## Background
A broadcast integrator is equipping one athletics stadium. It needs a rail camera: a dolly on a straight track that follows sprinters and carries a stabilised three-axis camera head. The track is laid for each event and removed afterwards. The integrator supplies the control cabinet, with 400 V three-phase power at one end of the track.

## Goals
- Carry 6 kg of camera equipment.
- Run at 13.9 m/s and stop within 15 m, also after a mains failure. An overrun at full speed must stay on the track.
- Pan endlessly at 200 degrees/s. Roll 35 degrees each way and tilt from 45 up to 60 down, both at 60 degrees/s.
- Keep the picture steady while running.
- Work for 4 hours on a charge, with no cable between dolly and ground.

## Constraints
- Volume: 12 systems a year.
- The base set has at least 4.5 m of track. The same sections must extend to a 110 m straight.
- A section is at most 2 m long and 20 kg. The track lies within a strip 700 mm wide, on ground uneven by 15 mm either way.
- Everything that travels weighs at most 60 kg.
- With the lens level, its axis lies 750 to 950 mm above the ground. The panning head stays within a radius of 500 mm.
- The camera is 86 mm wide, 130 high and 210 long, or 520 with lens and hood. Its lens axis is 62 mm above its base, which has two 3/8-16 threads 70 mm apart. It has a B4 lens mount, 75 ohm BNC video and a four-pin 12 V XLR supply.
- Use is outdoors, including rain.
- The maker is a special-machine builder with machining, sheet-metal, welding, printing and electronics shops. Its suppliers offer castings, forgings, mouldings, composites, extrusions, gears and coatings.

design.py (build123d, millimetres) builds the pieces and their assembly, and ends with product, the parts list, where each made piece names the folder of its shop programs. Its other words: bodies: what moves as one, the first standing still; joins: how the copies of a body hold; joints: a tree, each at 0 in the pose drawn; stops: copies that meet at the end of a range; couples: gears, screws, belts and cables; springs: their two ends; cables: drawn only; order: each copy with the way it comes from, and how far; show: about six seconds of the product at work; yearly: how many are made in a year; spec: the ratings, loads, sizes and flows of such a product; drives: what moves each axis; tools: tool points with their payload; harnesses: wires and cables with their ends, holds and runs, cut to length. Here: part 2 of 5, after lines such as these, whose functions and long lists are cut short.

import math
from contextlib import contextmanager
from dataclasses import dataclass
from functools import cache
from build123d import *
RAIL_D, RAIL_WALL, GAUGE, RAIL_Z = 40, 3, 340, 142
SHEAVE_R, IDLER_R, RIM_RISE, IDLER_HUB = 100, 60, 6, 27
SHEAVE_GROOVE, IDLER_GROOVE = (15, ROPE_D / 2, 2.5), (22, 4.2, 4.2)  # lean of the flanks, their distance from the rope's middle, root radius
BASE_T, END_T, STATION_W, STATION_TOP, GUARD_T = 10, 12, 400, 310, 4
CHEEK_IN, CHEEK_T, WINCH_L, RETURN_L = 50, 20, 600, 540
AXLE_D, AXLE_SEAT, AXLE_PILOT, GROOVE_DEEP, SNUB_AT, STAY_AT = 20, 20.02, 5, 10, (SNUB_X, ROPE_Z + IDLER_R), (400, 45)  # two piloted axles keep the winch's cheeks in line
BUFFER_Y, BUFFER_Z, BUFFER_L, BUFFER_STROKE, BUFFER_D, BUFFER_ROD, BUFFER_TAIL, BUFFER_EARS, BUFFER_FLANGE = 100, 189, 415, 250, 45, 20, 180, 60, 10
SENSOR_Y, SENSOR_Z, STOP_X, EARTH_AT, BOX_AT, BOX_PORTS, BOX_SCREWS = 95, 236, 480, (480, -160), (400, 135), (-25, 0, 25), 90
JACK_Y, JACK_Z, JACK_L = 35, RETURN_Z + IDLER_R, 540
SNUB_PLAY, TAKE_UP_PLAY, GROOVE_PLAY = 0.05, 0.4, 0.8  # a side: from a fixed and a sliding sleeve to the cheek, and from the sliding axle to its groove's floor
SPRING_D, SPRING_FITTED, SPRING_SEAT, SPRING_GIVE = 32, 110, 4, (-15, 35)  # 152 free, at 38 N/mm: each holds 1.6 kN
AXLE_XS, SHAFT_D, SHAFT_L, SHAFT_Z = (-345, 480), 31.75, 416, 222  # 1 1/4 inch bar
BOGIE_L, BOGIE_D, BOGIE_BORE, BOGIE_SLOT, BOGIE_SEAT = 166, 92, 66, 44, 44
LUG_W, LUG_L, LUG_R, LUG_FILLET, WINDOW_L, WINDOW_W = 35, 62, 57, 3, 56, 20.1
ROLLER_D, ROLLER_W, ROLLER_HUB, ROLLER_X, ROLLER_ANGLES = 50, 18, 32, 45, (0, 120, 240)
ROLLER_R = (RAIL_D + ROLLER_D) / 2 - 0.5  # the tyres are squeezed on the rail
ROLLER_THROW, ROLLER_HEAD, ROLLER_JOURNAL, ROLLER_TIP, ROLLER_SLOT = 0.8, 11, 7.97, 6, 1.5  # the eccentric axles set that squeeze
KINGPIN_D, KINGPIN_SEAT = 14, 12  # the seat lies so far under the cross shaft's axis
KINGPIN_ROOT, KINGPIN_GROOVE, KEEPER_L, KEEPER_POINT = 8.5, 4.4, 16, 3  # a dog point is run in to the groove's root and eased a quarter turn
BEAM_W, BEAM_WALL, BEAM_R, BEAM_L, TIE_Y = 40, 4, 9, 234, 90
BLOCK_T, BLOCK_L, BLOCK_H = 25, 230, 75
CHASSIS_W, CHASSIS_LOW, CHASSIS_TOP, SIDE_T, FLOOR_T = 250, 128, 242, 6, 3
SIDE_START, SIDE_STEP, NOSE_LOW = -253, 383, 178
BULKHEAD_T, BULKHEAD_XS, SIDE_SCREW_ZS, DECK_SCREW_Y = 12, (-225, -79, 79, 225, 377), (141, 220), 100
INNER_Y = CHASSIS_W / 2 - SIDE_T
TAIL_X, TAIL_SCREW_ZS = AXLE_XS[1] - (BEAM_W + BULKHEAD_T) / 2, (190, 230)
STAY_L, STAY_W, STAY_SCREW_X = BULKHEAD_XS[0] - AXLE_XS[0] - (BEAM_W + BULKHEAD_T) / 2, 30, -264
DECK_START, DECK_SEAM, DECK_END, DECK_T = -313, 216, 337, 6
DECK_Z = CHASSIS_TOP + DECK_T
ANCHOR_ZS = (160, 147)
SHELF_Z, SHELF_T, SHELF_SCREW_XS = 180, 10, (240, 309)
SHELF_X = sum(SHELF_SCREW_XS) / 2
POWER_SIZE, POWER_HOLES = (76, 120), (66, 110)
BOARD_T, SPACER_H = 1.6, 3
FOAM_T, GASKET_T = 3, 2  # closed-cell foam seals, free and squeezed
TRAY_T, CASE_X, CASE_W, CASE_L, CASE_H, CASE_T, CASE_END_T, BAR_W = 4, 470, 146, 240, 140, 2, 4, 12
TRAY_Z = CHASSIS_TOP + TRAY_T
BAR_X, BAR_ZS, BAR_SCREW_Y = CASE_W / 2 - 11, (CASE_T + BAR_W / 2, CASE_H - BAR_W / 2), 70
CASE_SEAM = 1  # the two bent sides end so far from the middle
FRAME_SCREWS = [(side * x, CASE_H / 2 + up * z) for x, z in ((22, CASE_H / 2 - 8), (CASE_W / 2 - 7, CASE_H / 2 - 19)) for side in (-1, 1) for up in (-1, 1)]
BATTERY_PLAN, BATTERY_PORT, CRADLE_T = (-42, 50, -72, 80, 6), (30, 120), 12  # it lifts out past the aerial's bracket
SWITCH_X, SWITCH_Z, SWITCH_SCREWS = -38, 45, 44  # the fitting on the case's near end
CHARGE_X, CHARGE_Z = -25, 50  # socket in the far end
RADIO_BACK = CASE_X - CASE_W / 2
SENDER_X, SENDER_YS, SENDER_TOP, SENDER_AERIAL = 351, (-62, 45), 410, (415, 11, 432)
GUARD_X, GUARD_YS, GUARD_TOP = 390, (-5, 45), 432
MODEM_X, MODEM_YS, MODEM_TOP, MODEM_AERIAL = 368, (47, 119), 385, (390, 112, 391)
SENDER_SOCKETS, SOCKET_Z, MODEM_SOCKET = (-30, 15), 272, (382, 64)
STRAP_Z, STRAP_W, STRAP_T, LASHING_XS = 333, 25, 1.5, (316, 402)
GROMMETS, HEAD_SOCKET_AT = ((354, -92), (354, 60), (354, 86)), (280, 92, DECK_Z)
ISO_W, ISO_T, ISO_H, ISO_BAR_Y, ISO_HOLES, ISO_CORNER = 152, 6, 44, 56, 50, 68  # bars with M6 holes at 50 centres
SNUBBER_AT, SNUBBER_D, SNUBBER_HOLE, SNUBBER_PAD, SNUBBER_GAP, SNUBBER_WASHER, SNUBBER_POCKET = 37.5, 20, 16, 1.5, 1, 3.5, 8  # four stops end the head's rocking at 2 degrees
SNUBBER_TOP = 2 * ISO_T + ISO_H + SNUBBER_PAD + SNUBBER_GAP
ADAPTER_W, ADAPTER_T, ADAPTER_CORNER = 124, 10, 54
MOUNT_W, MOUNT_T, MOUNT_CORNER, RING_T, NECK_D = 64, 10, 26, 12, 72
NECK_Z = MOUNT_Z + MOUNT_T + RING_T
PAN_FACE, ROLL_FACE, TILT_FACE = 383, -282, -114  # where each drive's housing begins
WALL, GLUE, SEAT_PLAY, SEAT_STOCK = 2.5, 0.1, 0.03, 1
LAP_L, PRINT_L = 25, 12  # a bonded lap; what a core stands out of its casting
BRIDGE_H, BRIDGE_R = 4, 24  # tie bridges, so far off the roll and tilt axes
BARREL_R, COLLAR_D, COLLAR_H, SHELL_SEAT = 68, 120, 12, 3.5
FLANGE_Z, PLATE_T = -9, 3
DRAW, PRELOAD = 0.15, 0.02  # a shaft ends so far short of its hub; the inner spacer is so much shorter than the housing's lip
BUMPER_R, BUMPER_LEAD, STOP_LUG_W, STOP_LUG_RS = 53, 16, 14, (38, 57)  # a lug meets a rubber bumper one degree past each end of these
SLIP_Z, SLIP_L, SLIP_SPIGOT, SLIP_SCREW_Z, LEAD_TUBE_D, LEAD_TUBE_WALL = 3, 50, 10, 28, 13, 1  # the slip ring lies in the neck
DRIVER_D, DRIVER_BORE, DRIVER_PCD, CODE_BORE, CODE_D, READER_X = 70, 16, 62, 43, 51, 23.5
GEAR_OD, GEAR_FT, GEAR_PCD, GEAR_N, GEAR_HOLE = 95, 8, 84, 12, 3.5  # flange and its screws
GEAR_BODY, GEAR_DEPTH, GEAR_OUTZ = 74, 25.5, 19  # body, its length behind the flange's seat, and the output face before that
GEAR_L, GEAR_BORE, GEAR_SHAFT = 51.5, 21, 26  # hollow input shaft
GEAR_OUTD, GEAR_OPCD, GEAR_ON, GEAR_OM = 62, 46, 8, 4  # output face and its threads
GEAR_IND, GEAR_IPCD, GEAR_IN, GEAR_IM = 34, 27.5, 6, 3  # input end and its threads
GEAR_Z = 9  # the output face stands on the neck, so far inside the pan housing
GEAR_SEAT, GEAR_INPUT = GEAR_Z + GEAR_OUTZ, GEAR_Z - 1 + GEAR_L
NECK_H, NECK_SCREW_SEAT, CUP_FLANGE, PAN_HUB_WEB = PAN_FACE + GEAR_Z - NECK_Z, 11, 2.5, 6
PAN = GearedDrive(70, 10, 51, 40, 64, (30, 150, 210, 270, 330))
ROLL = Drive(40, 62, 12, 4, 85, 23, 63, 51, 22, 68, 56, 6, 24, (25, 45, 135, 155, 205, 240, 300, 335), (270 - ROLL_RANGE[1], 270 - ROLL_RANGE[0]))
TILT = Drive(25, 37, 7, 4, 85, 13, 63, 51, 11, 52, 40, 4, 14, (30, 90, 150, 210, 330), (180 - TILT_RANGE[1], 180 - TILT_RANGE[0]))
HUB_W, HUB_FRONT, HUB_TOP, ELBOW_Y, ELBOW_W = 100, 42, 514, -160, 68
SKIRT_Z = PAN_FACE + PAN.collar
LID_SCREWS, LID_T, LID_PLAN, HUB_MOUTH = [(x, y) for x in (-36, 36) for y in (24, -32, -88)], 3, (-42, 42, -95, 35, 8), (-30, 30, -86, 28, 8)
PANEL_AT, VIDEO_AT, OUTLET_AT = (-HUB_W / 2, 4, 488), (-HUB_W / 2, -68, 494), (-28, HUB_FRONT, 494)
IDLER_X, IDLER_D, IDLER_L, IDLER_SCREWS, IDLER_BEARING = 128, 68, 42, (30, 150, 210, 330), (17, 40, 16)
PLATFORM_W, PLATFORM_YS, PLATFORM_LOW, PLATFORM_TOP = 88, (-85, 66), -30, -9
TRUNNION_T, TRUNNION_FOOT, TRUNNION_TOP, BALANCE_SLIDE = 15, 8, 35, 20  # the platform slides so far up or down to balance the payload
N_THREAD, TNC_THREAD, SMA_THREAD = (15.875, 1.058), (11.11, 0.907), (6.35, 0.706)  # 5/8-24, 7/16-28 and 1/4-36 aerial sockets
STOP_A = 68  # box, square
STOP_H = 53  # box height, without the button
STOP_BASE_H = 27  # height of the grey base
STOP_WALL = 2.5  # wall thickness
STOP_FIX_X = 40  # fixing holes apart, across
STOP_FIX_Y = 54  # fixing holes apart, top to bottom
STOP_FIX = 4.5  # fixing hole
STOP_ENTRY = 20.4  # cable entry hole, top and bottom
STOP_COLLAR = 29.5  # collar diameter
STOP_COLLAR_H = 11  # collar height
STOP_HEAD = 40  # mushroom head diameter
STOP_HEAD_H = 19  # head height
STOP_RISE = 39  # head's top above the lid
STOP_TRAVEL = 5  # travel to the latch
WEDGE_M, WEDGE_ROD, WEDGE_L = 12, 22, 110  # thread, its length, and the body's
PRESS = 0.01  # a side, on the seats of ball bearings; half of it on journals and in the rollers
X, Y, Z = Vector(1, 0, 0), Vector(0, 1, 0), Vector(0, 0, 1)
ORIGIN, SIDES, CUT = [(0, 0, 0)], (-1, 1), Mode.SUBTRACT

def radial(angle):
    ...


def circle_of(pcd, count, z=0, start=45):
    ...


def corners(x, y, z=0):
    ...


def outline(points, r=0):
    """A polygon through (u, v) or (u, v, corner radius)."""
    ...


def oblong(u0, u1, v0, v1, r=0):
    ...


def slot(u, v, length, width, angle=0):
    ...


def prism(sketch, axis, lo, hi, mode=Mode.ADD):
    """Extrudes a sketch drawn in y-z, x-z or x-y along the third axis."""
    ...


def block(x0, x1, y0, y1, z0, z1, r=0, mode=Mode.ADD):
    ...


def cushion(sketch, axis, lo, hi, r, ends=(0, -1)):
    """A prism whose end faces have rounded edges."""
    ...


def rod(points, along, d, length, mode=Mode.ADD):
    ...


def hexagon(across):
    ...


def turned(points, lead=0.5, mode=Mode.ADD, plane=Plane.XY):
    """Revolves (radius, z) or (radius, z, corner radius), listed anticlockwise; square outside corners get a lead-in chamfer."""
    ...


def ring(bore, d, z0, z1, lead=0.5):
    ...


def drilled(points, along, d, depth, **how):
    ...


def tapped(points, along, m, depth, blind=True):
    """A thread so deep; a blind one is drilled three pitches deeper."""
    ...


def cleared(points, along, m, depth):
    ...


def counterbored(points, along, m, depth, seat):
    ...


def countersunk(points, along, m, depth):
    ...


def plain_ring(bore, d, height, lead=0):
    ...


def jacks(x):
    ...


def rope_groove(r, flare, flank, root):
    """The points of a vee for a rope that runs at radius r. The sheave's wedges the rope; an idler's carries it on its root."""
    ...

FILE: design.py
@cache
def make_idler():
    rim, half, seat = IDLER_R + RIM_RISE, IDLER_HUB / 2, 21 - PRESS
    with BuildPart() as part:
        turned([(seat, -half), (30, -half), (30, -10), (rim, -10), *rope_groove(IDLER_R, *IDLER_GROOVE), (rim, 10), (30, 10), (30, half), (seat, half), (seat, half - 12), (18, half - 12), (18, 12 - half), (seat, 12 - half)])  # for two 6004 bearings
    return part.part


def sleeve(play):
    ring(AXLE_D + 0.2, 26.5, 0, CHEEK_IN - IDLER_HUB / 2 - play)


@cache
def make_idler_sleeve():
    with BuildPart() as part:
        sleeve(SNUB_PLAY)
    return part.part


@cache
def make_tension_sleeve():
    with BuildPart() as part:
        sleeve(TAKE_UP_PLAY)
        cleared([(26.5 / 2, 0, JACK_Y - IDLER_HUB / 2)], -X, 8, 26.5)
    return part.part


@cache
def make_snub_axle():
    with BuildPart() as part:
        ring(0, AXLE_D, -CHEEK_IN - AXLE_PILOT, CHEEK_IN + AXLE_PILOT)
        for side in SIDES:
            tapped([(0, 0, side * (CHEEK_IN + AXLE_PILOT))], Z * -side, 10, 23)
    return part.part


def make_tension_axle():
    """Its ends slide in the cheeks' grooves; it is the nut of both tension rods."""
    half = CHEEK_IN + GROOVE_DEEP - GROOVE_PLAY
    with BuildPart() as part:
        ring(0, AXLE_D, -half, half)
        tapped([(AXLE_D / 2, 0, side * JACK_Y) for side in SIDES], -X, 8, AXLE_D, blind=False)
    return part.part


@cache
def make_tension_rod():
    with BuildPart() as part:
        ring(0, 8, -JACK_L, 0, 0.6)
    return part.part


@cache
def make_tension_spring():
    return plain_ring(SPRING_D / 2, SPRING_D, SPRING_FITTED)


@cache
def make_spring_guide():
    """One in each end of a spring, which stands on its flange; the two stems meet before the coils close."""
    stem, top = SPRING_D / 4 - 0.25, SPRING_SEAT + (SPRING_FITTED + SPRING_GIVE[0]) / 2
    with BuildPart() as part:
        turned([(4.5, 0, 0), (SPRING_D / 2, 0), (SPRING_D / 2, SPRING_SEAT), (stem, SPRING_SEAT), (stem, top), (4.5, top, 0)])
    return part.part


def make_spring_bar():
    """Its sensor sees the tail plate draw away when the rope goes slack."""
    with BuildPart() as part:
        prism(oblong(-JACK_Y - 20, JACK_Y + 20, JACK_Z - 20, JACK_Z + 20, 8), "x", 0, END_T)
        cleared(jacks(0), X, 8, END_T)
        drilled([(0, 0, JACK_Z)], X, 18, END_T, pitch=1)
    return part.part


@cache
def make_buffer():
    r, cap = BUFFER_D / 2, BUFFER_L - 15
    with BuildPart() as part:
        turned([(0, -BUFFER_TAIL), (r, -BUFFER_TAIL), (r, cap - BUFFER_STROKE), (BUFFER_ROD / 2, cap - BUFFER_STROKE), (BUFFER_ROD / 2, cap), (19, cap), (19, BUFFER_L, 4), (0, BUFFER_L)], 1)
        prism(slot(0, 0, BUFFER_EARS + 20, BUFFER_D + 8, 90), "z", 0, BUFFER_FLANGE)
        rod([(0, side * BUFFER_EARS / 2, 0) for side in SIDES], Z, 6.6, BUFFER_FLANGE, CUT)
    return part.part


def make_sensor_box():
    with BuildPart() as part:
        add(cushion(oblong(-52, 52, -15, 15, 5), "z", 0, 22, 2, (-1,)))
        rod([(x, 0, 22) for x in BOX_PORTS], Z, 14, 4)
        rod([(side * BOX_SCREWS / 2, 0, 0) for side in SIDES], Z, 4.5, 22, CUT)
    return part.part


@cache
def make_end_sensor():
    with BuildPart() as part:
        ring(0, 18, -35, 25)
        prism(hexagon(24), "z", 0, 4)
    return part.part


def make_stop_base():
    with BuildPart() as base:
        with BuildSketch():
            RectangleRounded(STOP_A, STOP_A, 5)
        extrude(amount=STOP_BASE_H)
        with BuildSketch(Plane.XY.offset(STOP_WALL)):
            RectangleRounded(STOP_A - 2 * STOP_WALL, STOP_A - 2 * STOP_WALL, 5 - STOP_WALL / 2)
        extrude(amount=STOP_BASE_H, mode=Mode.SUBTRACT)
        with GridLocations(STOP_FIX_X, STOP_FIX_Y, 2, 2):
            Cylinder(STOP_FIX / 2, 4 * STOP_WALL, mode=Mode.SUBTRACT)
        with Locations(Location((0, 0, STOP_BASE_H / 2), (90, 0, 0))):
            Cylinder(STOP_ENTRY / 2, 2 * STOP_A, mode=Mode.SUBTRACT)
    return base.part


def make_stop_lid():
    with BuildPart() as lid:
        with BuildSketch(Plane.XY.offset(STOP_BASE_H)):
            RectangleRounded(STOP_A, STOP_A, 5)
        extrude(amount=STOP_H - STOP_BASE_H)
        fillet(lid.edges().group_by(Axis.Z)[-1], 2)
        with BuildSketch(Plane.XY.offset(STOP_BASE_H)):
            RectangleRounded(STOP_A - 2 * STOP_WALL, STOP_A - 2 * STOP_WALL, 5 - STOP_WALL / 2)
        extrude(amount=STOP_H - STOP_BASE_H - STOP_WALL, mode=Mode.SUBTRACT)
        with Locations((0, 0, STOP_H)):
            Cylinder(11.1, 4 * STOP_WALL, mode=Mode.SUBTRACT)
            with GridLocations(STOP_A - 13, STOP_A - 13, 2, 2):  # sunk lid screws
                Cylinder(3, 3, mode=Mode.SUBTRACT)
    return lid.part


def make_stop_collar():
    with BuildPart() as collar:
        with Locations((0, 0, STOP_H)):
            Cylinder(STOP_COLLAR / 2, STOP_COLLAR_H, align=(Align.CENTER, Align.CENTER, Align.MIN))
        fillet(collar.edges().group_by(Axis.Z)[-1], 1.2)
        with Locations((0, 0, STOP_H - 10)):
            Cylinder(11, 10, align=(Align.CENTER, Align.CENTER, Align.MIN))
        with Locations((0, 0, STOP_H - 9)):  # fixing ring under the lid
            Cylinder(14.5, 9 - STOP_WALL, align=(Align.CENTER, Align.CENTER, Align.MIN))
        with Locations((0, 0, STOP_H + STOP_COLLAR_H)):
            Cylinder(9.15, 2 * STOP_TRAVEL + 2, mode=Mode.SUBTRACT)
    return collar.part


def make_stop_head():
    top = STOP_H + STOP_RISE
    with BuildPart() as head:
        with Locations((0, 0, top - STOP_HEAD_H / 2)):
            Cylinder(STOP_HEAD / 2, STOP_HEAD_H)
        fillet(head.edges().group_by(Axis.Z)[-1], 0.5 * STOP_HEAD_H)
        fillet(head.edges().group_by(Axis.Z)[0], 1.5)
        with Locations((0, 0, STOP_H + STOP_COLLAR_H - 0.8)):
            Cylinder(9, STOP_RISE - STOP_COLLAR_H - 2, align=(Align.CENTER, Align.CENTER, Align.MIN))
        with BuildSketch(Plane.XY.offset(top)):  # arrows that show the way to turn
            for a in (0, 120, 240):
                SlotArc(CenterArc((0, 0), 0.19 * STOP_HEAD, a, 60), 0.035 * STOP_HEAD)
                with Locations(Location((0.19 * STOP_HEAD * math.cos(math.radians(a)), 0.19 * STOP_HEAD * math.sin(math.radians(a)), 0), (0, 0, a + 30))):
                    RegularPolygon(0.07 * STOP_HEAD, 3)
        extrude(amount=-0.7, mode=Mode.SUBTRACT)
    return head.part


def entry_seal(bore):
    r = STOP_ENTRY / 2
    with BuildPart() as part:
        turned([(bore / 2, -STOP_WALL - 3), (r - 0.5, -STOP_WALL - 3), (r + 0.7, -STOP_WALL), (r, -STOP_WALL), (r, 0), (r + 2.5, 0), (r + 2.5, 2), (5.5, 5), (bore / 2, 5)])
    return part.part


def make_entry_grommet():
    return entry_seal(7)


def make_entry_plug():
    return entry_seal(0)


# ---------------------------------------------------------------- Dolly


def bogie_profile():
    """The turned blank: a tube with a bulge at each roller station, from which the lugs are cut."""
    with BuildSketch() as sketch:
        add(outline([(BOGIE_BORE / 2, -BOGIE_L / 2), (BOGIE_D / 2, -BOGIE_L / 2, 3), (BOGIE_D / 2, BOGIE_L / 2, 3), (BOGIE_BORE / 2, BOGIE_L / 2)]))
        for side in SIDES:
            with BuildLine():
                bulge = ThreePointArc((BOGIE_D / 2, side * ROLLER_X - LUG_L / 2), (LUG_R, side * ROLLER_X), (BOGIE_D / 2, side * ROLLER_X + LUG_L / 2))
                Line(bulge @ 1, bulge @ 0)
            make_face()
    return sketch.sketch


def bogie_flutes():
    """What is milled away between the three rows of lugs."""
    with BuildSketch() as sketch:
        Circle(LUG_R + 8)
        Circle(BOGIE_D / 2, mode=CUT)
        with PolarLocations(LUG_R, len(ROLLER_ANGLES)):
            Rectangle(LUG_R, LUG_W, mode=CUT)
        fillet([v for v in sketch.vertices() if Vector(v).length < LUG_R], LUG_FILLET)
    return sketch.sketch


@cache
def make_bogie():
    """Its z runs along the rail, and its x points up."""
    with BuildPart() as part:
        revolve(Plane.XZ * bogie_profile(), Axis.Z)
        prism(bogie_flutes(), "z", -ROLLER_X - LUG_L / 2 - 2, ROLLER_X + LUG_L / 2 + 2, CUT)
        block(-LUG_R, 0, -BOGIE_SLOT / 2, BOGIE_SLOT / 2, -BOGIE_L / 2, BOGIE_L / 2, mode=CUT)  # clears the posts
        for angle in ROLLER_ANGLES:
            out, across = radial(angle), radial(angle + 90)
            for side in SIDES:
                with BuildSketch(Plane(out * 25 + Z * side * ROLLER_X, x_dir=Z, z_dir=out)):
                    RectangleRounded(WINDOW_L, WINDOW_W, 5.5)
                extrude(amount=LUG_R, mode=CUT)
            axles = [out * ROLLER_R + Z * (side * ROLLER_X + ROLLER_THROW) for side in SIDES]
            drilled([at - across * 26 for at in axles], across, ROLLER_HEAD, 18, ream=True)
            drilled([at + across * 26 for at in axles], -across, 9, 26 - LUG_W / 2, flat=True, blind=True)
            drilled([at + across * (WINDOW_W / 2) for at in axles], across, ROLLER_TIP, 10, ream=True)
        drilled([(BOGIE_SEAT + 4, 0, 0)], -X, 27, 4, flat=True, blind=True)
        tapped([(BOGIE_SEAT, 0, 0)], -X, 8, 13, blind=False)
    return part.part


@cache
def make_roller_hub():
    half, r, seat = ROLLER_W / 2, ROLLER_HUB / 2 - 0.03, 11 - PRESS / 2
    with BuildPart() as part:
        turned([(seat, -half), (r, -half), (r, half), (seat, half), (seat, 2.5), (9, 2.5), (9, -2.5), (seat, -2.5)])  # for two 608 bearings
    return part.part


def roller_axle_section(middle):
    head, tip, stack = ROLLER_HEAD / 2 - 0.015, ROLLER_TIP / 2 - 0.015, ROLLER_W / 2 + 1
    return [(0, 0.5 - LUG_W / 2), (tip, 0.5 - LUG_W / 2, 0.4), (tip, 0.15 - stack, 0), (middle, 0.15 - stack, 0), (middle, stack), (head, stack, 0), (head, LUG_W / 2 + 2, 2), (0, LUG_W / 2 + 2)]


@cache
def make_roller_axle():
    """A screwdriver turns it to set the roller on the rail; the screw in its tip then clamps it, with both inner rings, to the far lug."""
    section = roller_axle_section(3.1)
    low, high, top = (section[k][1] for k in (3, 4, -1))
    with BuildPart() as part:
        turned(section, 0)
        rod([(0, -ROLLER_THROW, low)], Z, ROLLER_JOURNAL, high - low)
        block(-ROLLER_HEAD, ROLLER_HEAD, -1, 1, top - ROLLER_SLOT, top, mode=CUT)
        tapped([(0, 0, section[0][1])], Z, 4, 11)
    return part.part


@cache
def make_tyre():
    half = ROLLER_W / 2
    with BuildPart() as part:
        turned([(ROLLER_HUB / 2, -half), (ROLLER_D / 2, -half, 5), (ROLLER_D / 2, half, 5), (ROLLER_HUB / 2, half)])
    return part.part


@cache
def make_kingpin():
    axis = SHAFT_Z - RAIL_Z - BOGIE_SEAT
    seat, r, half = axis - KINGPIN_SEAT, KINGPIN_D / 2 - 0.02, KINGPIN_GROOVE / 2
    with BuildPart() as part:
        turned([(0, -12), (4, -12), (4, -2), (3.1, -2), (3.1, 0), (13, 0), (13, 6), (9.5, seat - 4), (9.5, seat), (r, seat), (r, axis - half, 0), (KINGPIN_ROOT / 2, axis - half), (KINGPIN_ROOT / 2, axis + half), (r, axis + half, 0), (r, axis + 7), (0, axis + 7)])
        drilled([(0, -13, 3)], Y, 3, 7, blind=True)  # for a pin spanner
    return part.part


@cache
def make_cross_shaft():
    """Its z runs across the track, and its y points down."""
    with BuildPart() as part:
        ring(0, SHAFT_D, -SHAFT_L / 2, SHAFT_L / 2, 1.5)
        kingpins = [(0, SHAFT_D / 2, side * GAUGE / 2) for side in SIDES]
        drilled(kingpins, -Y, 20, SHAFT_D / 2 - KINGPIN_SEAT, flat=True, blind=True)
        drilled(kingpins, -Y, KINGPIN_D, SHAFT_D / 2 + 11, ream=True, blind=True)
        tapped([(SHAFT_D / 2, 0, side * TIE_Y) for side in SIDES], -X, 8, SHAFT_D, blind=False)
        for side in SIDES:
            tapped([(0, 0, side * SHAFT_L / 2)], Z * -side, 6, (SHAFT_L - GAUGE) / 2 - 5, blind=False)
    return part.part


@cache
def make_axle_beam():
    half, inner = BEAM_W / 2, BEAM_W / 2 - BEAM_WALL
    with BuildPart() as part:
        prism(oblong(-half, half, -half, half, BEAM_R), "y", -BEAM_L / 2, BEAM_L / 2)
        prism(oblong(-inner, inner, -inner, inner, BEAM_R - BEAM_WALL), "y", -BEAM_L / 2, BEAM_L / 2, CUT)
        cleared([(half, side * TIE_Y, 0) for side in SIDES], -X, 8, BEAM_W)
    return part.part


@cache
def make_end_block():
    with BuildPart() as part:
        prism(oblong(-BLOCK_L / 2, BLOCK_L / 2, BEAM_W / 2 - BLOCK_H, BEAM_W / 2, 2), "x", 0, BLOCK_T)
        seats = [(BLOCK_T, side * TIE_Y, 0) for side in SIDES]
        drilled(seats, -X, 24, 9, flat=True, blind=True)
        cleared(seats, -X, 8, BLOCK_T)
    return part.part


@cache
def make_axle_stay():
    with BuildPart() as part:
        block(0, STAY_L, -STAY_W / 2, STAY_W / 2, -15, BEAM_W / 2)
        cleared(ORIGIN, X, 8, STAY_L)
        tapped([(STAY_SCREW_X - AXLE_XS[0] - BEAM_W / 2, 0, BEAM_W / 2)], -Z, 6, 17, blind=False)
    return part.part


def side_screws(y):
    return [(x, y, z) for x in BULKHEAD_XS for z in SIDE_SCREW_ZS] + [(TAIL_X, y, z) for z in TAIL_SCREW_ZS] + [(x, y, SHELF_Z) for x in SHELF_SCREW_XS]


@cache
def make_side_plate():
    end = TAIL_X + BULKHEAD_T / 2
    with BuildPart() as part:
        prism(outline([(SIDE_START, CHASSIS_LOW, 4), (SIDE_STEP, CHASSIS_LOW, 4), (SIDE_STEP, NOSE_LOW, 4), (end, NOSE_LOW, 4), (end, CHASSIS_TOP), (SIDE_START, CHASSIS_TOP)]), "y", -SIDE_T / 2, SIDE_T / 2)
        cleared(side_screws(-SIDE_T / 2), Y, 5, SIDE_T)
    return part.part


def bulkhead_blank(low, screw_zs):
    prism(oblong(-INNER_Y, INNER_Y, low, CHASSIS_TOP), "x", -BULKHEAD_T / 2, BULKHEAD_T / 2)
    cleared([(BULKHEAD_T / 2, side * TIE_Y, SHAFT_Z) for side in SIDES], -X, 8, BULKHEAD_T)
    tapped([(0, side * DECK_SCREW_Y, CHASSIS_TOP) for side in SIDES], -Z, 5, 14)
    for side in SIDES:
        tapped([(0, side * INNER_Y, z) for z in screw_zs], Y * -side, 5, 12)


def end_bulkhead(anchor_z):
    with BuildPart() as part:
        bulkhead_blank(CHASSIS_LOW + FLOOR_T, SIDE_SCREW_ZS)
        tapped([(0, side * TIE_Y, CHASSIS_LOW + FLOOR_T) for side in SIDES], Z, 5, 11)
        tapped([(BULKHEAD_T / 2, 0, anchor_z)], -X, WEDGE_M, BULKHEAD_T, blind=False)
    return part.part


def make_front_bulkhead():
    return end_bulkhead(ANCHOR_ZS[0])


def make_rear_bulkhead():
    return end_bulkhead(ANCHOR_ZS[1])


@cache
def make_bulkhead():
    with BuildPart() as part:
        bulkhead_blank(CHASSIS_LOW + FLOOR_T, SIDE_SCREW_ZS)
        tapped([(0, side * TIE_Y, CHASSIS_LOW + FLOOR_T) for side in SIDES], Z, 5, 11)
        prism(oblong(-72, 72, CHASSIS_LOW + 20, CHASSIS_TOP - 18, 12), "x", -BULKHEAD_T / 2, BULKHEAD_T / 2, CUT)
    return part.part


def make_tail_bulkhead():
    with BuildPart() as part:
        bulkhead_blank(NOSE_LOW, TAIL_SCREW_ZS)
    return part.part


def floor_screws():
    return [(x, side * TIE_Y, CHASSIS_LOW) for x in BULKHEAD_XS for side in SIDES]


def make_floor():
    with BuildPart() as part:
        block(BULKHEAD_XS[0] - 9, SIDE_STEP + 3, -INNER_Y + 0.5, INNER_Y - 0.5, CHASSIS_LOW, CHASSIS_LOW + FLOOR_T, 2)
        cleared(floor_screws(), Z, 5, FLOOR_T)
        drilled([((a + b) / 2, 0, CHASSIS_LOW) for a, b in zip(BULKHEAD_XS, BULKHEAD_XS[1:])], Z, 6, FLOOR_T)  # drains
    return part.part


def make_board_shelf():
    with BuildPart() as part:
        block(-42, 42, -INNER_Y, INNER_Y, -SHELF_T / 2, SHELF_T / 2)
        block(-24, 24, -95, 95, -SHELF_T / 2, SHELF_T / 2, 10, CUT)
        tapped(corners(POWER_HOLES[0] / 2, POWER_HOLES[1] / 2, SHELF_T / 2), -Z, 3, SHELF_T, blind=False)
        for side in SIDES:
            tapped([(x - SHELF_X, side * INNER_Y, 0) for x in SHELF_SCREW_XS], Y * -side, 5, 12)
    return part.part


def deck_screws(*bulkheads, z=DECK_Z):
    return [(BULKHEAD_XS[k], side * DECK_SCREW_Y, z) for k in bulkheads for side in SIDES]


def make_deck():
    with BuildPart() as part:
        block(DECK_START, DECK_SEAM - GASKET_T, -CHASSIS_W / 2, CHASSIS_W / 2, CHASSIS_TOP, DECK_Z, 2)
        countersunk(deck_screws(1, 2), -Z, 5, DECK_T)
        cleared([(STAY_SCREW_X, side * TIE_Y, DECK_Z) for side in SIDES], -Z, 6, DECK_T)
        tapped(corners(ISO_CORNER, ISO_CORNER, DECK_Z) + corners(SNUBBER_AT, SNUBBER_AT, DECK_Z) + [(x, side * 88, DECK_Z) for x in (-122, -50, 0) for side in SIDES], -Z, 6, DECK_T, blind=False)
    return part.part


def make_deck_hatch():
    """Over the power board and its fuses."""
    with BuildPart() as part:
        block(DECK_SEAM, DECK_END, -CHASSIS_W / 2, CHASSIS_W / 2, CHASSIS_TOP, DECK_Z, 2)
        drilled([HEAD_SOCKET_AT], -Z, 12.2, DECK_T)
        cleared(deck_screws(3), -Z, 5, DECK_T)
    return part.part


@cache
def make_hatch_seal():
    with BuildPart() as part:
        block(0, FOAM_T, -CHASSIS_W / 2, CHASSIS_W / 2, CHASSIS_TOP, TRAY_Z)
    return part.part


def bare_board(size, holes):
    with BuildPart() as part:
        block(-size[0] / 2, size[0] / 2, -size[1] / 2, size[1] / 2, 0, BOARD_T)
        rod([(p[0], p[1], 0) for p in holes], Z, 3.2, BOARD_T, CUT)
    return part.part


def make_power_board():
    return bare_board(POWER_SIZE, corners(POWER_HOLES[0] / 2, POWER_HOLES[1] / 2))


# ---------------------------------------------------------------- Battery and radio pack


def make_pack_tray():
    with BuildPart() as part:
        block(DECK_END + GASKET_T, CASE_X + CASE_W / 2, -CHASSIS_W / 2, CHASSIS_W / 2, CHASSIS_TOP, TRAY_Z, 2)
        countersunk(deck_screws(4, z=TRAY_Z), -Z, 5, TRAY_T)
        cleared([(TAIL_X, side * DECK_SCREW_Y, TRAY_Z) for side in SIDES], -Z, 5, TRAY_T)
        countersunk([(CASE_X + x, y, CHASSIS_TOP) for x, y, _ in corners(BAR_X, BAR_SCREW_Y)], Z, 4, TRAY_T)
        drilled([(*p, TRAY_Z) for p in GROMMETS], -Z, 18, TRAY_T)
    return part.part


@cache
def make_case_side():
    out, inner = CASE_W / 2, CASE_W / 2 - CASE_T
    with BuildPart() as part:
        prism(outline([(CASE_SEAM, 0), (out, 0, 2 * CASE_T), (out, CASE_H), (inner, CASE_H), (inner, CASE_T, CASE_T), (CASE_SEAM, CASE_T)]), "y", -CASE_L / 2, CASE_L / 2)
        cleared([(BAR_X, side * BAR_SCREW_Y, 0) for side in SIDES], Z, 4, CASE_T)
        cleared([(CASE_X - TAIL_X, side * DECK_SCREW_Y, 0) for side in SIDES], Z, 5, CASE_T)
    return part.part


@cache
def make_corner_bar():
    half = CASE_L / 2 - CASE_END_T
    with BuildPart() as part:
        block(-BAR_W / 2, BAR_W / 2, -half, half, -BAR_W / 2, BAR_W / 2)
        tapped([(0, side * BAR_SCREW_Y, BAR_W / 2) for side in SIDES], -Z, 4, BAR_W, blind=False)
        for side in SIDES:
            tapped([(0, side * half, 0)], Y * -side, 4, 10)
    return part.part


def case_end_screws(y):
    return [(side * BAR_X, y, z) for side in SIDES for z in BAR_ZS]


def frame_screws(y):
    return [(x, y, z) for x, z in FRAME_SCREWS]


def case_end_blank():
    prism(outline([(-CASE_W / 2, 0, 4), (CASE_W / 2, 0, 4), (CASE_W / 2, CASE_H), (-CASE_W / 2, CASE_H)]), "y", 0, CASE_END_T)
    cleared(case_end_screws(0) + frame_screws(0), Y, 4, CASE_END_T)


@cache
def make_end_frame():
    """A spigot inside each end of the case: it backs the bent sides and laps their joint."""
    half = CASE_W / 2 - CASE_T - 0.3
    with BuildPart() as part:
        prism(oblong(-half, half, CASE_T + 0.3, CASE_H, 2) - oblong(-53, 53, 15, CASE_H - 15, 6), "y", 0, CASE_END_T)
        cleared(case_end_screws(0), Y, 4, CASE_END_T)
        tapped(frame_screws(0), Y, 4, CASE_END_T, blind=False)
        drilled([(SWITCH_X - SWITCH_SCREWS / 2, 0, SWITCH_Z)], Y, 6, CASE_END_T)
    return part.part


def make_case_end():
    with BuildPart() as part:
        case_end_blank()
        drilled([(CHARGE_X, 0, CHARGE_Z)], Y, 12.2, CASE_END_T)
    return part.part


def make_switch_end():
    with BuildPart() as part:
        case_end_blank()
        drilled([(SWITCH_X, 0, SWITCH_Z)], Y, 20, CASE_END_T)
        tapped([(SWITCH_X + side * SWITCH_SCREWS / 2, 0, SWITCH_Z) for side in SIDES], Y, 4, CASE_END_T, blind=False)
    return part.part


def case_top(thickness):
    with BuildPart() as part:
        block(-CASE_W / 2, CASE_W / 2, -CASE_L / 2 - CASE_END_T, CASE_L / 2 + CASE_END_T, 0, thickness, 1)
        cleared(corners(BAR_X, BAR_SCREW_Y), Z, 4, thickness)
    return part.part


def make_case_lid():
    return case_top(CASE_T)


def make_case_gasket():  # it also holds the battery down in its cradle
    return case_top(FOAM_T)


def make_battery_cradle():
    half_w, half_l = BAR_X - BAR_W / 2, CASE_L / 2 - CASE_END_T
    with BuildPart() as part:
        prism(oblong(-half_w, half_w, -half_l, half_l, 3) - oblong(*BATTERY_PLAN), "z", 0, CRADLE_T)
        drilled([(TAIL_X - CASE_X, side * DECK_SCREW_Y, 0) for side in SIDES], Z, 12, CRADLE_T)
    return part.part


def make_battery():
    return cushion(oblong(*BATTERY_PLAN), "z", 0, CASE_H - CASE_T, 3)


def make_main_switch():
    """A breaker with its toggle on top and its cable outlet below; its back lies on y = 0."""
    with BuildPart() as part:
        add(cushion(oblong(-15, 15, -26, 36, 6), "y", -28, 0, 3, (0,)))
        prism(slot(0, 0, SWITCH_SCREWS + 10, 12), "y", -4, 0)
        block(-9, 9, -24, -6, -46, -24, 4)
        rod([(-20, -16, -54)], X, 26, 34)
        rod([(side * SWITCH_SCREWS / 2, 0, 0) for side in SIDES], -Y, 4.5, 4, CUT)
    return part.part


def make_switch_toggle():
    return cushion(oblong(-9, 9, -22, -4, 2), "z", 36, 44, 1.5, (-1,))


def make_video_transmitter():
    x, y, z = SENDER_AERIAL
    plug = (SENDER_X + RADIO_BACK) / 2 - 2
    with BuildPart() as part:
        add(cushion(oblong(SENDER_X, RADIO_BACK, *SENDER_YS, 4), "z", TRAY_Z, SENDER_TOP, 2, (-1,)))
        block(x - 12, x + 12, y - 11, y + 11, SENDER_TOP - 15, z, 2)
        block(RADIO_BACK - 4, x, y - 9, y + 9, SENDER_TOP - 15, SENDER_TOP - 3)  # holds the aerial out of the pan arm's sweep
        rod([SENDER_AERIAL], Z, N_THREAD[0], 8)
        rod([(x, y - 11, z - 18)], -Y, 11, 3)
        prism(oblong(*GUARD_YS, SENDER_TOP - 6, GUARD_TOP, 3) - oblong(GUARD_YS[0] + 6, GUARD_YS[1] - 14, SENDER_TOP - 1, GUARD_TOP - 6), "x", GUARD_X - 7, GUARD_X + 7)  # guard over the plugs
        prism(oblong(-40, 30, 290, 326, 3), "x", SENDER_X, SENDER_X + 1.5, CUT)  # display
        for k in range(6):
            block(SENDER_X, SENDER_X + 2, -44 + 14 * k, -38 + 14 * k, 368, 400, mode=CUT)
        block(plug - 14, plug + 16, SENDER_YS[0] - 20, SENDER_YS[0], 276, 290, 2)
        rod([(plug, SENDER_YS[0] - 9, 290)], Z, 19, 38)
        rod([(SENDER_X, y, SOCKET_Z) for y in SENDER_SOCKETS], -X, 12, 5)
    return part.part


def make_video_aerial():
    with BuildPart() as part:
        turned([(0, 28), (9, 28, 1), (9, 40, 1), (7.5, 40), (7.5, 42), (8.5, 42), (8.5, 50), (7.5, 52), (7.5, 136, 5), (0, 136)])
    return part.part


def make_aerial_plug():
    with BuildPart() as part:
        turned([(N_THREAD[0] / 2, 0), (9.5, 0), (9.5, 18), (8, 18), (8, 28), (0, 28), (0, 9), (N_THREAD[0] / 2, 9)])
    return part.part


def make_data_radio():
    with BuildPart() as part:
        add(cushion(oblong(MODEM_X, RADIO_BACK, *MODEM_YS, 4), "z", TRAY_Z, MODEM_TOP, 2, (-1,)))
        rod([MODEM_AERIAL, (*MODEM_SOCKET, MODEM_AERIAL[2])], -Z, 14, MODEM_AERIAL[2] - MODEM_TOP + 2)
        rod([MODEM_AERIAL], Z, TNC_THREAD[0], 8)
    return part.part


def make_data_aerial():
    with BuildPart() as part:
        turned([(TNC_THREAD[0] / 2, 0), (7, 0), (7, 36), (6, 38), (4.5, 135, 3), (0, 135), (0, 9), (TNC_THREAD[0] / 2, 9)])
    return part.part


def make_strap():
    back, wide = CASE_X + CASE_W / 2, CASE_L / 2 + CASE_END_T
    hull = outline([(back, -wide), (back, wide), (RADIO_BACK, wide), (MODEM_X, MODEM_YS[1], 4), (SENDER_X, SENDER_YS[1], 4), (SENDER_X, SENDER_YS[0], 4), (RADIO_BACK, -wide)])
    with BuildPart() as part:
        with BuildSketch(Plane.XY.offset(STRAP_Z)):
            add(hull)
            offset(amount=STRAP_T)
            add(hull, mode=CUT)
        extrude(amount=STRAP_W)
    return part.part


def make_lashing():
    """It runs over the deck's rear end, and slants down under the side plates."""
    (top, low), half = LASHING_XS, CHASSIS_W / 2
    with BuildPart() as part:
        prism(outline([(top - 17, DECK_Z + STRAP_T), (top + 17, DECK_Z + STRAP_T), (low + 12, NOSE_LOW - STRAP_T), (low - 14, NOSE_LOW - STRAP_T)]), "y", -half - STRAP_T, half + STRAP_T)
        block(0, CASE_X, -half, half, NOSE_LOW, DECK_Z, mode=CUT)
    return part.part

def make_tag():
    """Its tail is a cable tie, closed round the strap."""
    with BuildPart() as part:
        prism(outline([(-1.5, 0), (-15, -14, 2), (15, -44, 2), (32, -27, 2), (1.5, 0)]), "y", -1, 0)
        block(-1.5, 1.5, -1, STRAP_T, -1, STRAP_W + 1)
        block(-2, 2, 0, STRAP_T - 0.6, 0, STRAP_W, mode=CUT)
    return part.part


def make_deck_tape():
    with BuildPart() as part:
        prism(outline([(161, -58), (205, -58), (215, 122), (171, 122)]), "z", 0, 0.3)
    return part.part


def make_edge_tape():
    edge = -CHASSIS_W / 2
    with BuildPart() as part:
        prism(outline([(edge + 40, 0), (edge + 40, 0.3), (edge - 0.3, 0.3), (edge - 0.3, -40), (edge, -40), (edge, 0)]), "x", 161, 199)
    return part.part


# ---------------------------------------------------------------- Isolator and neck


def isolator_screws(z):
    return corners(ISO_HOLES / 2, ISO_BAR_Y, z) + corners(ISO_BAR_Y, ISO_HOLES / 2, z)


@cache
def make_isolator_plate():
    with BuildPart() as part:
        block(-ISO_W / 2, ISO_W / 2, -ISO_W / 2, ISO_W / 2, 0, ISO_T, 4)
        rod(ORIGIN, Z, 60, ISO_T, CUT)
        countersunk(isolator_screws(0), Z, 6, ISO_T)
        cleared(corners(ISO_CORNER, ISO_CORNER), Z, 6, ISO_T)
        drilled(corners(SNUBBER_AT, SNUBBER_AT), Z, SNUBBER_HOLE, ISO_T)
        tapped(corners(ADAPTER_CORNER, ADAPTER_CORNER), Z, 6, ISO_T, blind=False)
    return part.part


@cache
def make_rope_element():
    """Two clamp bars and twelve bows of 5 mm wire rope, which bulge toward +y."""
    with BuildPart() as part:
        for z in (0, ISO_H - 10):
            block(-48, 48, -7, 7, z, z + 10)
        with BuildSketch(Plane.XZ.offset(-4)):
            with Locations(*[(side * (8 + 7.2 * k), 5) for side in SIDES for k in range(6)]):
                Circle(2.5)
        revolve(axis=Axis((0, 4, ISO_H / 2), X), revolution_arc=180)
        for z in (0, ISO_H - 10):
            rod([(side * ISO_HOLES / 2, 0, z) for side in SIDES], Z, 6, 10, CUT)
    return part.part


@cache
def make_snubber_post():
    """The top plate floats between its shoulder and its washer, which also keep the head on the deck."""
    foot, r, shoulder = SNUBBER_HOLE / 2 - 0.3, SNUBBER_D / 2, ISO_T + ISO_H - SNUBBER_PAD - SNUBBER_GAP
    with BuildPart() as part:
        turned([(3.3, 1, 0), (foot, 1), (foot, ISO_T), (r, ISO_T), (r, shoulder), (5.25, shoulder), (5.25, SNUBBER_TOP), (3.3, SNUBBER_TOP, 0)], 0.45)
    return part.part


@cache
def make_snubber_bush():
    r, waist, top = SNUBBER_D / 2, SNUBBER_HOLE / 2, ISO_T + SNUBBER_PAD
    with BuildPart() as part:
        turned([(6.5, -SNUBBER_PAD), (r, -SNUBBER_PAD), (r, 0), (waist, 0), (waist, ISO_T), (r, ISO_T), (r, top), (6.5, top)], 0)
    return part.part


@cache
def make_snubber_washer():
    with BuildPart() as part:
        ring(0, SNUBBER_D, 0, SNUBBER_WASHER, 0.3)
        countersunk([(0, 0, SNUBBER_WASHER)], -Z, 6, SNUBBER_WASHER)
    return part.part


def neck_bolts(z):
    return circle_of(GEAR_OPCD, GEAR_ON, z, 180 / GEAR_ON)


def make_adapter_plate():
    with BuildPart() as part:
        block(-ADAPTER_W / 2, ADAPTER_W / 2, -ADAPTER_W / 2, ADAPTER_W / 2, 0, ADAPTER_T, 5)
        rod(ORIGIN, Z, 22, ADAPTER_T, CUT)
        cleared(corners(ADAPTER_CORNER, ADAPTER_CORNER), Z, 6, ADAPTER_T)
        cleared(neck_bolts(0), Z, 5, ADAPTER_T)
        drilled(corners(SNUBBER_AT, SNUBBER_AT), Z, SNUBBER_D + 4, SNUBBER_POCKET, flat=True, blind=True)
        tapped(corners(MOUNT_CORNER, MOUNT_CORNER), Z, 4, ADAPTER_T, blind=False)
    return part.part


def make_head_mount():
    with BuildPart() as part:
        block(-MOUNT_W / 2, MOUNT_W / 2, -MOUNT_W / 2, MOUNT_W / 2, 0, MOUNT_T, 6)
        rod(ORIGIN, Z, 28, MOUNT_T, CUT)
        cleared(neck_bolts(MOUNT_T), -Z, 5, MOUNT_T)
        cleared(corners(MOUNT_CORNER, MOUNT_CORNER, MOUNT_T), -Z, 4, MOUNT_T)
    return part.part


RING_SCREW, SLIP_SCREW = radial(-45), radial(90 - 180 / GEAR_ON)


def make_neck_ring():
    with BuildPart() as part:
        turned([(11, -3), (13.95, -3), (13.95, 0), (29, 0), (29, 4), (NECK_D / 2 + 0.5, 4), (NECK_D / 2 + 0.5, RING_T), (13.95, RING_T), (13.95, RING_T + 3), (11, RING_T + 3)])
        cleared(neck_bolts(RING_T), -Z, 5, RING_T)
        tapped([RING_SCREW * (NECK_D / 2 + 0.5) + Z * 8], -RING_SCREW, 5, 10)
    return part.part


def make_neck():
    top, hollow = NECK_H - GEAR_Z - 1, GEAR_SHAFT / 2 + 1.5
    with BuildPart() as part:
        turned([(14, 0), (NECK_D / 2, 0), (NECK_D / 2, top), (GEAR_OUTD / 2, top), (GEAR_OUTD / 2, NECK_H), (hollow, NECK_H), (hollow, NECK_H - 2), (11.05, NECK_H - 2), (11.05, SLIP_Z + 2), (14, SLIP_Z + 2)])
        counterbored(circle_of(GEAR_OPCD, GEAR_ON), Z, GEAR_OM, NECK_H, NECK_SCREW_SEAT)
        tapped(neck_bolts(0), Z, 5, 15)
        tapped([SLIP_SCREW * (NECK_D / 2) + Z * SLIP_SCREW_Z], -SLIP_SCREW, 6, NECK_D / 2 - 10, blind=False)  # holds the slip ring
    return part.part


# ---------------------------------------------------------------- The three drives


def collar_threads(d):
    tapped(circle_of(d.plate_pcd, 4, d.end), -Z, 3, 7)
    for angle in d.screws:
        tapped([radial(angle) * (COLLAR_D / 2) + Z * (d.collar + COLLAR_H / 2)], -radial(angle), 4, 10.5, blind=d is not PAN)


def drive_housing(d):
    """Two bearing seats back to back, the stator's bore and shoulder, and a collar for the shell."""
    seat, lip, stator = d.outer / 2 - PRESS, d.outer / 2 - 2, d.motor / 2 + 0.03
    nose, top = d.outer / 2 + 5, d.collar + COLLAR_H
    outside = [(nose, 0), (nose, d.collar), (COLLAR_D / 2, d.collar), (COLLAR_D / 2, top), (d.barrel / 2, top), (d.barrel / 2, d.end)]
    with BuildPart() as part:
        turned([(seat, 0), *outside, (stator, d.end), (stator, d.seat), (stator - 1.5, d.seat), (stator - 1.5, d.floor), (seat, d.floor), (seat, d.floor - d.width), (lip, d.floor - d.width), (lip, 1 + d.width), (seat, 1 + d.width)])
        collar_threads(d)
        tapped(d.bumpers, Z, 6, COLLAR_H, blind=False)
    return part.part


def drive_shaft(d):
    bore, r = d.hollow / 2, d.bore / 2 + PRESS / 2
    with BuildPart() as part:
        turned([(bore, FLANGE_Z), (d.flange / 2, FLANGE_Z), (d.flange / 2, -1), (r + 1.75, -1), (r + 1.75, 1), (r, 1), (r, d.tip - DRAW), (bore, d.tip - DRAW)], 0.4)
        tapped(circle_of(d.pcd, d.bolts, FLANGE_Z), Z, 5, -1 - FLANGE_Z, blind=False)
        tapped(circle_of(d.hub_pcd, 4, d.tip - DRAW), -Z, 3, 7.5)
    return part.part


def rotor_hub(d):
    """A cup over the shaft's end. Its four screws carry the torque, and clamp both inner rings and their spacer against the shaft's shoulder."""
    r, seat = d.bore / 2 + 0.02, d.rotor / 2 - 0.02
    with BuildPart() as part:
        turned([(r, d.floor), (r + 1.75, d.floor), (r + 1.75, d.floor + 2), (seat + 2, d.floor + 2), (seat + 2, d.seat - 2), (seat, d.seat - 2), (seat, d.end - 2), (CODE_D / 2 - 1.5, d.end - 2), (CODE_D / 2 - 1.5, d.end), (CODE_BORE / 2 - 0.02, d.end), (CODE_BORE / 2 - 0.02, d.end + 2), (CODE_BORE / 2 - 2, d.end + 2), (CODE_BORE / 2 - 2, d.end), (d.hollow / 2, d.end), (d.hollow / 2, d.tip), (r, d.tip)], 0.4)
        cleared(circle_of(d.hub_pcd, 4, d.end), -Z, 3, d.end - d.tip)  # their heads lie sunk, clear of the driver board's pins
    return part.part


def bearing_spacer(d):
    return plain_ring(d.bore + 0.1, d.bore + 3.5, d.span - PRELOAD, 0.3)


def motor_plate(d):
    with BuildPart() as part:
        ring(CODE_D + 3, d.plate, 0, PLATE_T, 0)
        countersunk(circle_of(d.plate_pcd, 4, PLATE_T), -Z, 3, PLATE_T)
        tapped(circle_of(DRIVER_PCD, 4, PLATE_T), -Z, 3, PLATE_T, blind=False)
        prism(slot(0, d.lead, 16, 8), "z", 0, PLATE_T, CUT)  # phase leads
    return part.part


def stator(d):
    inner, outer, top = d.air / 2, d.motor / 2, d.stack + d.turns
    with BuildPart() as part:
        turned([(inner, 0), (inner + 1.3, 0), (inner + 1.3, -d.turns, 1.5), (outer - 2.5, -d.turns, 1.5), (outer - 2.5, 0), (outer, 0), (outer, d.stack), (outer - 2.5, d.stack), (outer - 2.5, top, 1), (inner + 1.3, top, 1.5), (inner + 1.3, d.stack), (inner, d.stack)], 0)
        with Locations((0, 0, d.stack / 2)), PolarLocations(inner, 18):
            Box(2.4, 1.2, d.stack, mode=CUT)  # slot mouths
    return part.part


def rotor(d):
    with BuildPart() as part:
        ring(d.rotor, d.air - 1.2, -2, d.stack + 2, 0)
        with Locations((0, 0, d.stack / 2)), PolarLocations(d.air / 2, 20):
            Box(6, 0.5, d.stack + 4, mode=CUT)  # between the magnets
    return part.part


def make_pan_housing():
    """The cone round the reducer, whose flange lies on its ledge."""
    mouth, body, flange, ledge = GEAR_OUTD / 2 + 1, GEAR_BODY / 2 + 0.05, GEAR_OD / 2 + 0.3, GEAR_SEAT - GEAR_FT
    outside = [(NECK_D / 2 + 1, 0), (61, 33, 3), (BARREL_R - 2, PAN.collar - 8), (BARREL_R + 0.5, PAN.collar - 6), (BARREL_R + 0.5, PAN.collar), (COLLAR_D / 2, PAN.collar), (COLLAR_D / 2, PAN.end)]
    with BuildPart() as part:
        turned([(mouth, 0), *outside, (51.5, PAN.end), (51.5, GEAR_SEAT), (flange, GEAR_SEAT), (flange, ledge), (body, ledge), (body, GEAR_Z), (mouth, GEAR_Z)])
        tapped(circle_of(GEAR_PCD, GEAR_N, ledge, 0), -Z, 3, 6.5)
        drilled([(0, -50, GEAR_SEAT)], -Z, 2.5, 14)  # drain
        collar_threads(PAN)
    return part.part


def make_pan_motor_cup():
    """It is centred on the reducer's body, and holds the stator."""
    body, stator, top, flange = GEAR_BODY / 2 + 0.02, PAN.motor / 2 + 0.03, PAN.seat + PAN.stack, GEAR_SEAT + CUP_FLANGE
    with BuildPart() as part:
        turned([(body, GEAR_SEAT), (GEAR_OD / 2, GEAR_SEAT), (GEAR_OD / 2, flange), (GEAR_BODY / 2 + 2, flange), (GEAR_BODY / 2 + 2, top), (stator, top), (stator, PAN.seat), (stator - 1.5, PAN.seat), (stator - 1.5, PAN.seat - 5), (body, PAN.seat - 5)], 0.4)
        cleared(circle_of(GEAR_PCD, GEAR_N, GEAR_SEAT, 0), Z, 3, CUP_FLANGE)
    return part.part


def make_reducer_housing():
    with BuildPart() as part:
        bore, body = GEAR_SHAFT / 2 + 0.45, GEAR_BODY / 2
        turned([(bore, -GEAR_DEPTH), (body, -GEAR_DEPTH), (body, 0), (GEAR_OD / 2, 0), (GEAR_OD / 2, GEAR_FT), (body, GEAR_FT), (body, GEAR_OUTZ - 1), (GEAR_OUTD / 2 + 0.45, GEAR_OUTZ - 1), (GEAR_OUTD / 2 + 0.45, 2), (bore, 2)], 0.8)
        rod(circle_of(GEAR_PCD, GEAR_N, start=0), Z, GEAR_HOLE, GEAR_FT, CUT)
    return part.part


def make_reducer_output():
    with BuildPart() as part:
        ring(GEAR_SHAFT + 0.9, GEAR_OUTD, 2.3, GEAR_OUTZ)
        rod(circle_of(GEAR_OPCD, GEAR_ON, GEAR_OUTZ), -Z, GEAR_OM, 1.5 * GEAR_OM, CUT)
    return part.part


def make_reducer_input():
    low = GEAR_SEAT - GEAR_INPUT
    with BuildPart() as part:
        turned([(GEAR_BORE / 2, low), (GEAR_IND / 2, low), (GEAR_IND / 2, -GEAR_DEPTH - 0.4), (GEAR_SHAFT / 2, -GEAR_DEPTH - 0.4), (GEAR_SHAFT / 2, low + GEAR_L), (GEAR_BORE / 2, low + GEAR_L)])
        rod(circle_of(GEAR_IPCD, GEAR_IN, low, 0), Z, GEAR_IM, 1.5 * GEAR_IM, CUT)
    return part.part


def make_roll_housing():
    return drive_housing(ROLL)


def make_tilt_housing():
    return drive_housing(TILT)


def make_roll_shaft():
    return drive_shaft(ROLL)


def make_tilt_shaft():
    return drive_shaft(TILT)


def make_pan_hub():
    """It is centred on the reducer's input, and carries the rotor and the code ring."""
    pilot, seat, code, shoulder, web = GEAR_IND / 2 + 0.01, PAN.rotor / 2 - 0.02, CODE_BORE / 2 - 0.02, PAN.seat + PAN.stack + 2, GEAR_INPUT + PAN_HUB_WEB
    with BuildPart() as part:
        turned([(pilot, GEAR_INPUT - 4), (seat, GEAR_INPUT - 4), (seat, shoulder), (CODE_D / 2 - 1.5, shoulder), (CODE_D / 2 - 1.5, PAN.end), (code, PAN.end), (code, PAN.end + 2), (17.5, PAN.end + 2), (17.5, web), (GEAR_BORE / 2, web), (GEAR_BORE / 2, GEAR_INPUT), (pilot, GEAR_INPUT)], 0.4)
        cleared(circle_of(GEAR_IPCD, GEAR_IN, GEAR_INPUT, 0), Z, GEAR_IM, PAN_HUB_WEB)
    return part.part


def make_roll_hub():
    return rotor_hub(ROLL)


def make_tilt_hub():
    return rotor_hub(TILT)


def make_roll_spacer():
    return bearing_spacer(ROLL)


def make_tilt_spacer():
    return bearing_spacer(TILT)


def make_pan_stator():
    return stator(PAN)


def make_roll_stator():
    return stator(ROLL)


def make_tilt_stator():
    return stator(TILT)


def make_pan_rotor():
    return rotor(PAN)


def make_roll_rotor():
    return rotor(ROLL)


def make_tilt_rotor():
    return rotor(TILT)


def make_pan_motor_plate():
    return motor_plate(PAN)


@cache
def make_motor_plate():
    return motor_plate(ROLL)


@cache
def make_encoder_ring():
    return plain_ring(CODE_BORE, CODE_D, 2)


@cache
def make_encoder_head():
    with BuildPart() as part:
        block(READER_X - 2.5, READER_X + 2.5, -5, 5, -3.5, 0, 0.5)
    return part.part


@cache
def make_driver_board():
    with BuildPart() as part:
        ring(DRIVER_BORE, DRIVER_D, 0, BOARD_T, 0)
        rod(circle_of(DRIVER_PCD, 4), Z, 3.2, BOARD_T, CUT)
    return part.part


def make_slip_ring():
    with BuildPart() as part:
        turned([(0, 0.2), (13.9, 0.2), (13.9, 2), (11, 2), (11, SLIP_L), (8, SLIP_L), (8, SLIP_L - 22), (0, SLIP_L - 22)], 0)
    return part.part


def make_slip_ring_rotor():
    spigot = LEAD_TUBE_D / 2 - LEAD_TUBE_WALL - 0.1
    with BuildPart() as part:
        turned([(0, SLIP_L - 22), (7.95, SLIP_L - 22), (7.95, SLIP_L), (spigot, SLIP_L), (spigot, SLIP_L + SLIP_SPIGOT), (0, SLIP_L + SLIP_SPIGOT)])
    return part.part


def make_lead_tube():
    """It keeps the slip ring's leads off the reducer's spinning bore."""
    return plain_ring(LEAD_TUBE_D - 2 * LEAD_TUBE_WALL, LEAD_TUBE_D, PAN_FACE + PAN.end + 9 - NECK_Z - SLIP_Z - SLIP_L)


def make_coupling_sleeve():
    """The driver board turns the lead tube and the slip ring's rotor through it."""
    return plain_ring(LEAD_TUBE_D - 0.3, DRIVER_BORE, 5)


@cache
def make_bumper_sleeve():
    return plain_ring(9.8, 13, 6)


def make_idler_housing():
    """Of solid steel, so that it balances the tilt drive about the roll axis."""
    seat, width = IDLER_BEARING[1] / 2 - PRESS, IDLER_BEARING[2]
    with BuildPart() as part:
        turned([(seat, 0), (IDLER_D / 2, 0), (IDLER_D / 2, IDLER_L), (10, IDLER_L), (10, width + 2), (seat - 2, width + 2), (seat - 2, width), (seat, width)])
        for angle in IDLER_SCREWS:
            tapped([radial(angle) * (IDLER_D / 2) + Z * (COLLAR_H / 2)], -radial(angle), 4, 10.5)
    return part.part


def make_idler_shaft():
    """Turned by a tommy bar, it is the nut that clamps it to the trunnion's slot. Its journal floats in a self-aligning bearing."""
    seat, r = IDLER_X - PLATFORM_W / 2 - TRUNNION_T, IDLER_BEARING[0] / 2 - 0.01
    with BuildPart() as part:
        turned([(0, 0), (14.25, 0), (14.25, seat - 2), (r, seat - 2), (r, seat + IDLER_BEARING[2] + 2), (0, seat + IDLER_BEARING[2] + 2)], 1)
        tapped(ORIGIN, Z, 8, 20)
        drilled([(0, 14.25, 40)], -Y, 5, 28.5)
    return part.part


# ---------------------------------------------------------------- Pan arm

ROLL_PLANE = Plane((0, 0, 0), x_dir=X, z_dir=-Y)  # its z runs backward along the roll axis


def shell_screws(plane, angles, collar=COLLAR_D):
    """Sunk holes for the screws that hold a drive's collar, round the origin of that plane."""
    for angle in angles:
        out = plane.from_local_coords(radial(angle)) - plane.origin
        counterbored([plane.origin + out * (collar / 2 + SHELL_SEAT + 11)], -out, 4, SHELL_SEAT + 12, 11)


@cache
def make_tie_mount():
    """A saddle for a cable tie, whose tunnel crosses the loom's way."""
    with BuildPart() as part:
        block(-4, 4, -3, 3, 0, BRIDGE_H)
        block(-1.8, 1.8, -3, 3, 0.6, BRIDGE_H - 1.4, mode=CUT)
    return part.part


def stop_lug():
    return oblong(-STOP_LUG_W / 2, STOP_LUG_W / 2, -STOP_LUG_RS[1], -STOP_LUG_RS[0], 2)


def barrel(profile, plane, mode=Mode.ADD):
    turned([(0, profile[0][1]), *profile, (0, profile[-1][1])], 0, mode, plane)


def hub_plan(wall):
    start = [(ELBOW_W / 2 + 1, ELBOW_Y + LAP_L + 2)] if wall else [(ELBOW_W / 2, ELBOW_Y - 10), (ELBOW_W / 2, ELBOW_Y + 18, 30)]
    half = [*start, (HUB_W / 2 - wall, -104, 30), (HUB_W / 2 - wall, HUB_FRONT - wall, 10 - wall)]
    return outline(half + [(-p[0], *p[1:]) for p in reversed(half)], 3 if wall else 0)


def elbow_lap(grow):
    return oblong(-29 - grow, 29 + grow, 455 - grow, 509 + grow, 6 + grow)


def panel_screws(x=0):
    return [Vector(PANEL_AT) + (x, side * 23, side * 11) for side in SIDES]


def pan_cover_skin(stock=0):
    with BuildPart() as skin:
        add(cushion(hub_plan(0), "z", SKIRT_Z + 3, HUB_TOP, 5))
        block(-HUB_W, HUB_W, ELBOW_Y - 20, ELBOW_Y - stock, SKIRT_Z, HUB_TOP + 1, mode=CUT)
        barrel([(BARREL_R - 0.5, SKIRT_Z - stock), (BARREL_R - 0.5, SKIRT_Z + 13, 4), (58, SKIRT_Z + 20, 4)], Plane.XY)
    return skin.part


def pan_cover_core():
    bore = COLLAR_D / 2 - SEAT_STOCK
    with BuildPart() as core:
        add(cushion(hub_plan(WALL), "z", SKIRT_Z + 3 + WALL, HUB_TOP - WALL, 5 - WALL))
        rod([(0, 0, SKIRT_Z)], Z, COLLAR_D + 10, COLLAR_H + 1, CUT)  # the seat runs all round
        barrel([(bore, SKIRT_Z - PRINT_L), (bore, SKIRT_Z + COLLAR_H + 4.5, 1)], Plane.XY)
        prism(elbow_lap(-SEAT_STOCK), "y", ELBOW_Y - PRINT_L, ELBOW_Y + LAP_L + 6)
        prism(oblong(*HUB_MOUTH), "z", HUB_TOP - 8, HUB_TOP + PRINT_L)
        rod([(*p, HUB_TOP) for p in LID_SCREWS], -Z, 8, 11, CUT)
        rod(panel_screws(), X, 8, 6, CUT)
    return core.part


def make_pan_cover():
    """The hub of the pan arm: a skirt over the motor, and a box for its driver and the sockets."""
    with BuildPart() as part:
        add(pan_cover_skin())
        add(pan_cover_core(), mode=CUT)
        rod([(0, 0, SKIRT_Z)], Z, COLLAR_D + 2 * SEAT_PLAY, COLLAR_H + 1.5, CUT)
        prism(elbow_lap(GLUE), "y", ELBOW_Y, ELBOW_Y + LAP_L + 3, CUT)
        tapped([(*p, HUB_TOP) for p in LID_SCREWS], -Z, 3, 7)
        shell_screws(Plane((0, 0, SKIRT_Z + COLLAR_H / 2), x_dir=-X), PAN.screws)
        drilled([Vector(PANEL_AT) + Y * side * 11 for side in SIDES] + [VIDEO_AT], X, 12.2, WALL + 1)
        tapped(panel_screws(), X, 3, 6, blind=False)
        drilled([OUTLET_AT], -Y, 12.2, WALL + 1)
    return part.part


def make_pan_lid():
    with BuildPart() as part:
        add(cushion(oblong(*LID_PLAN), "z", 0, LID_T, 1.5, (-1,)))
        for y0, y1, top in ((-22, 32, 15), (-92, -40, 11)):
            add(cushion(oblong(-22, 22, y0, y1, 9), "z", 1, top, 4, (-1,)))
            block(-19, 19, y0 + 6, y1 - 4, 0, top - 3, 6, CUT)
        rod([(*p, 0) for p in LID_SCREWS], -Z, 6, GASKET_T)  # these feet set the gasket's squeeze
        rod([(*p, LID_T) for p in LID_SCREWS], -Z, 3.4, LID_T + GASKET_T, CUT)
    return part.part
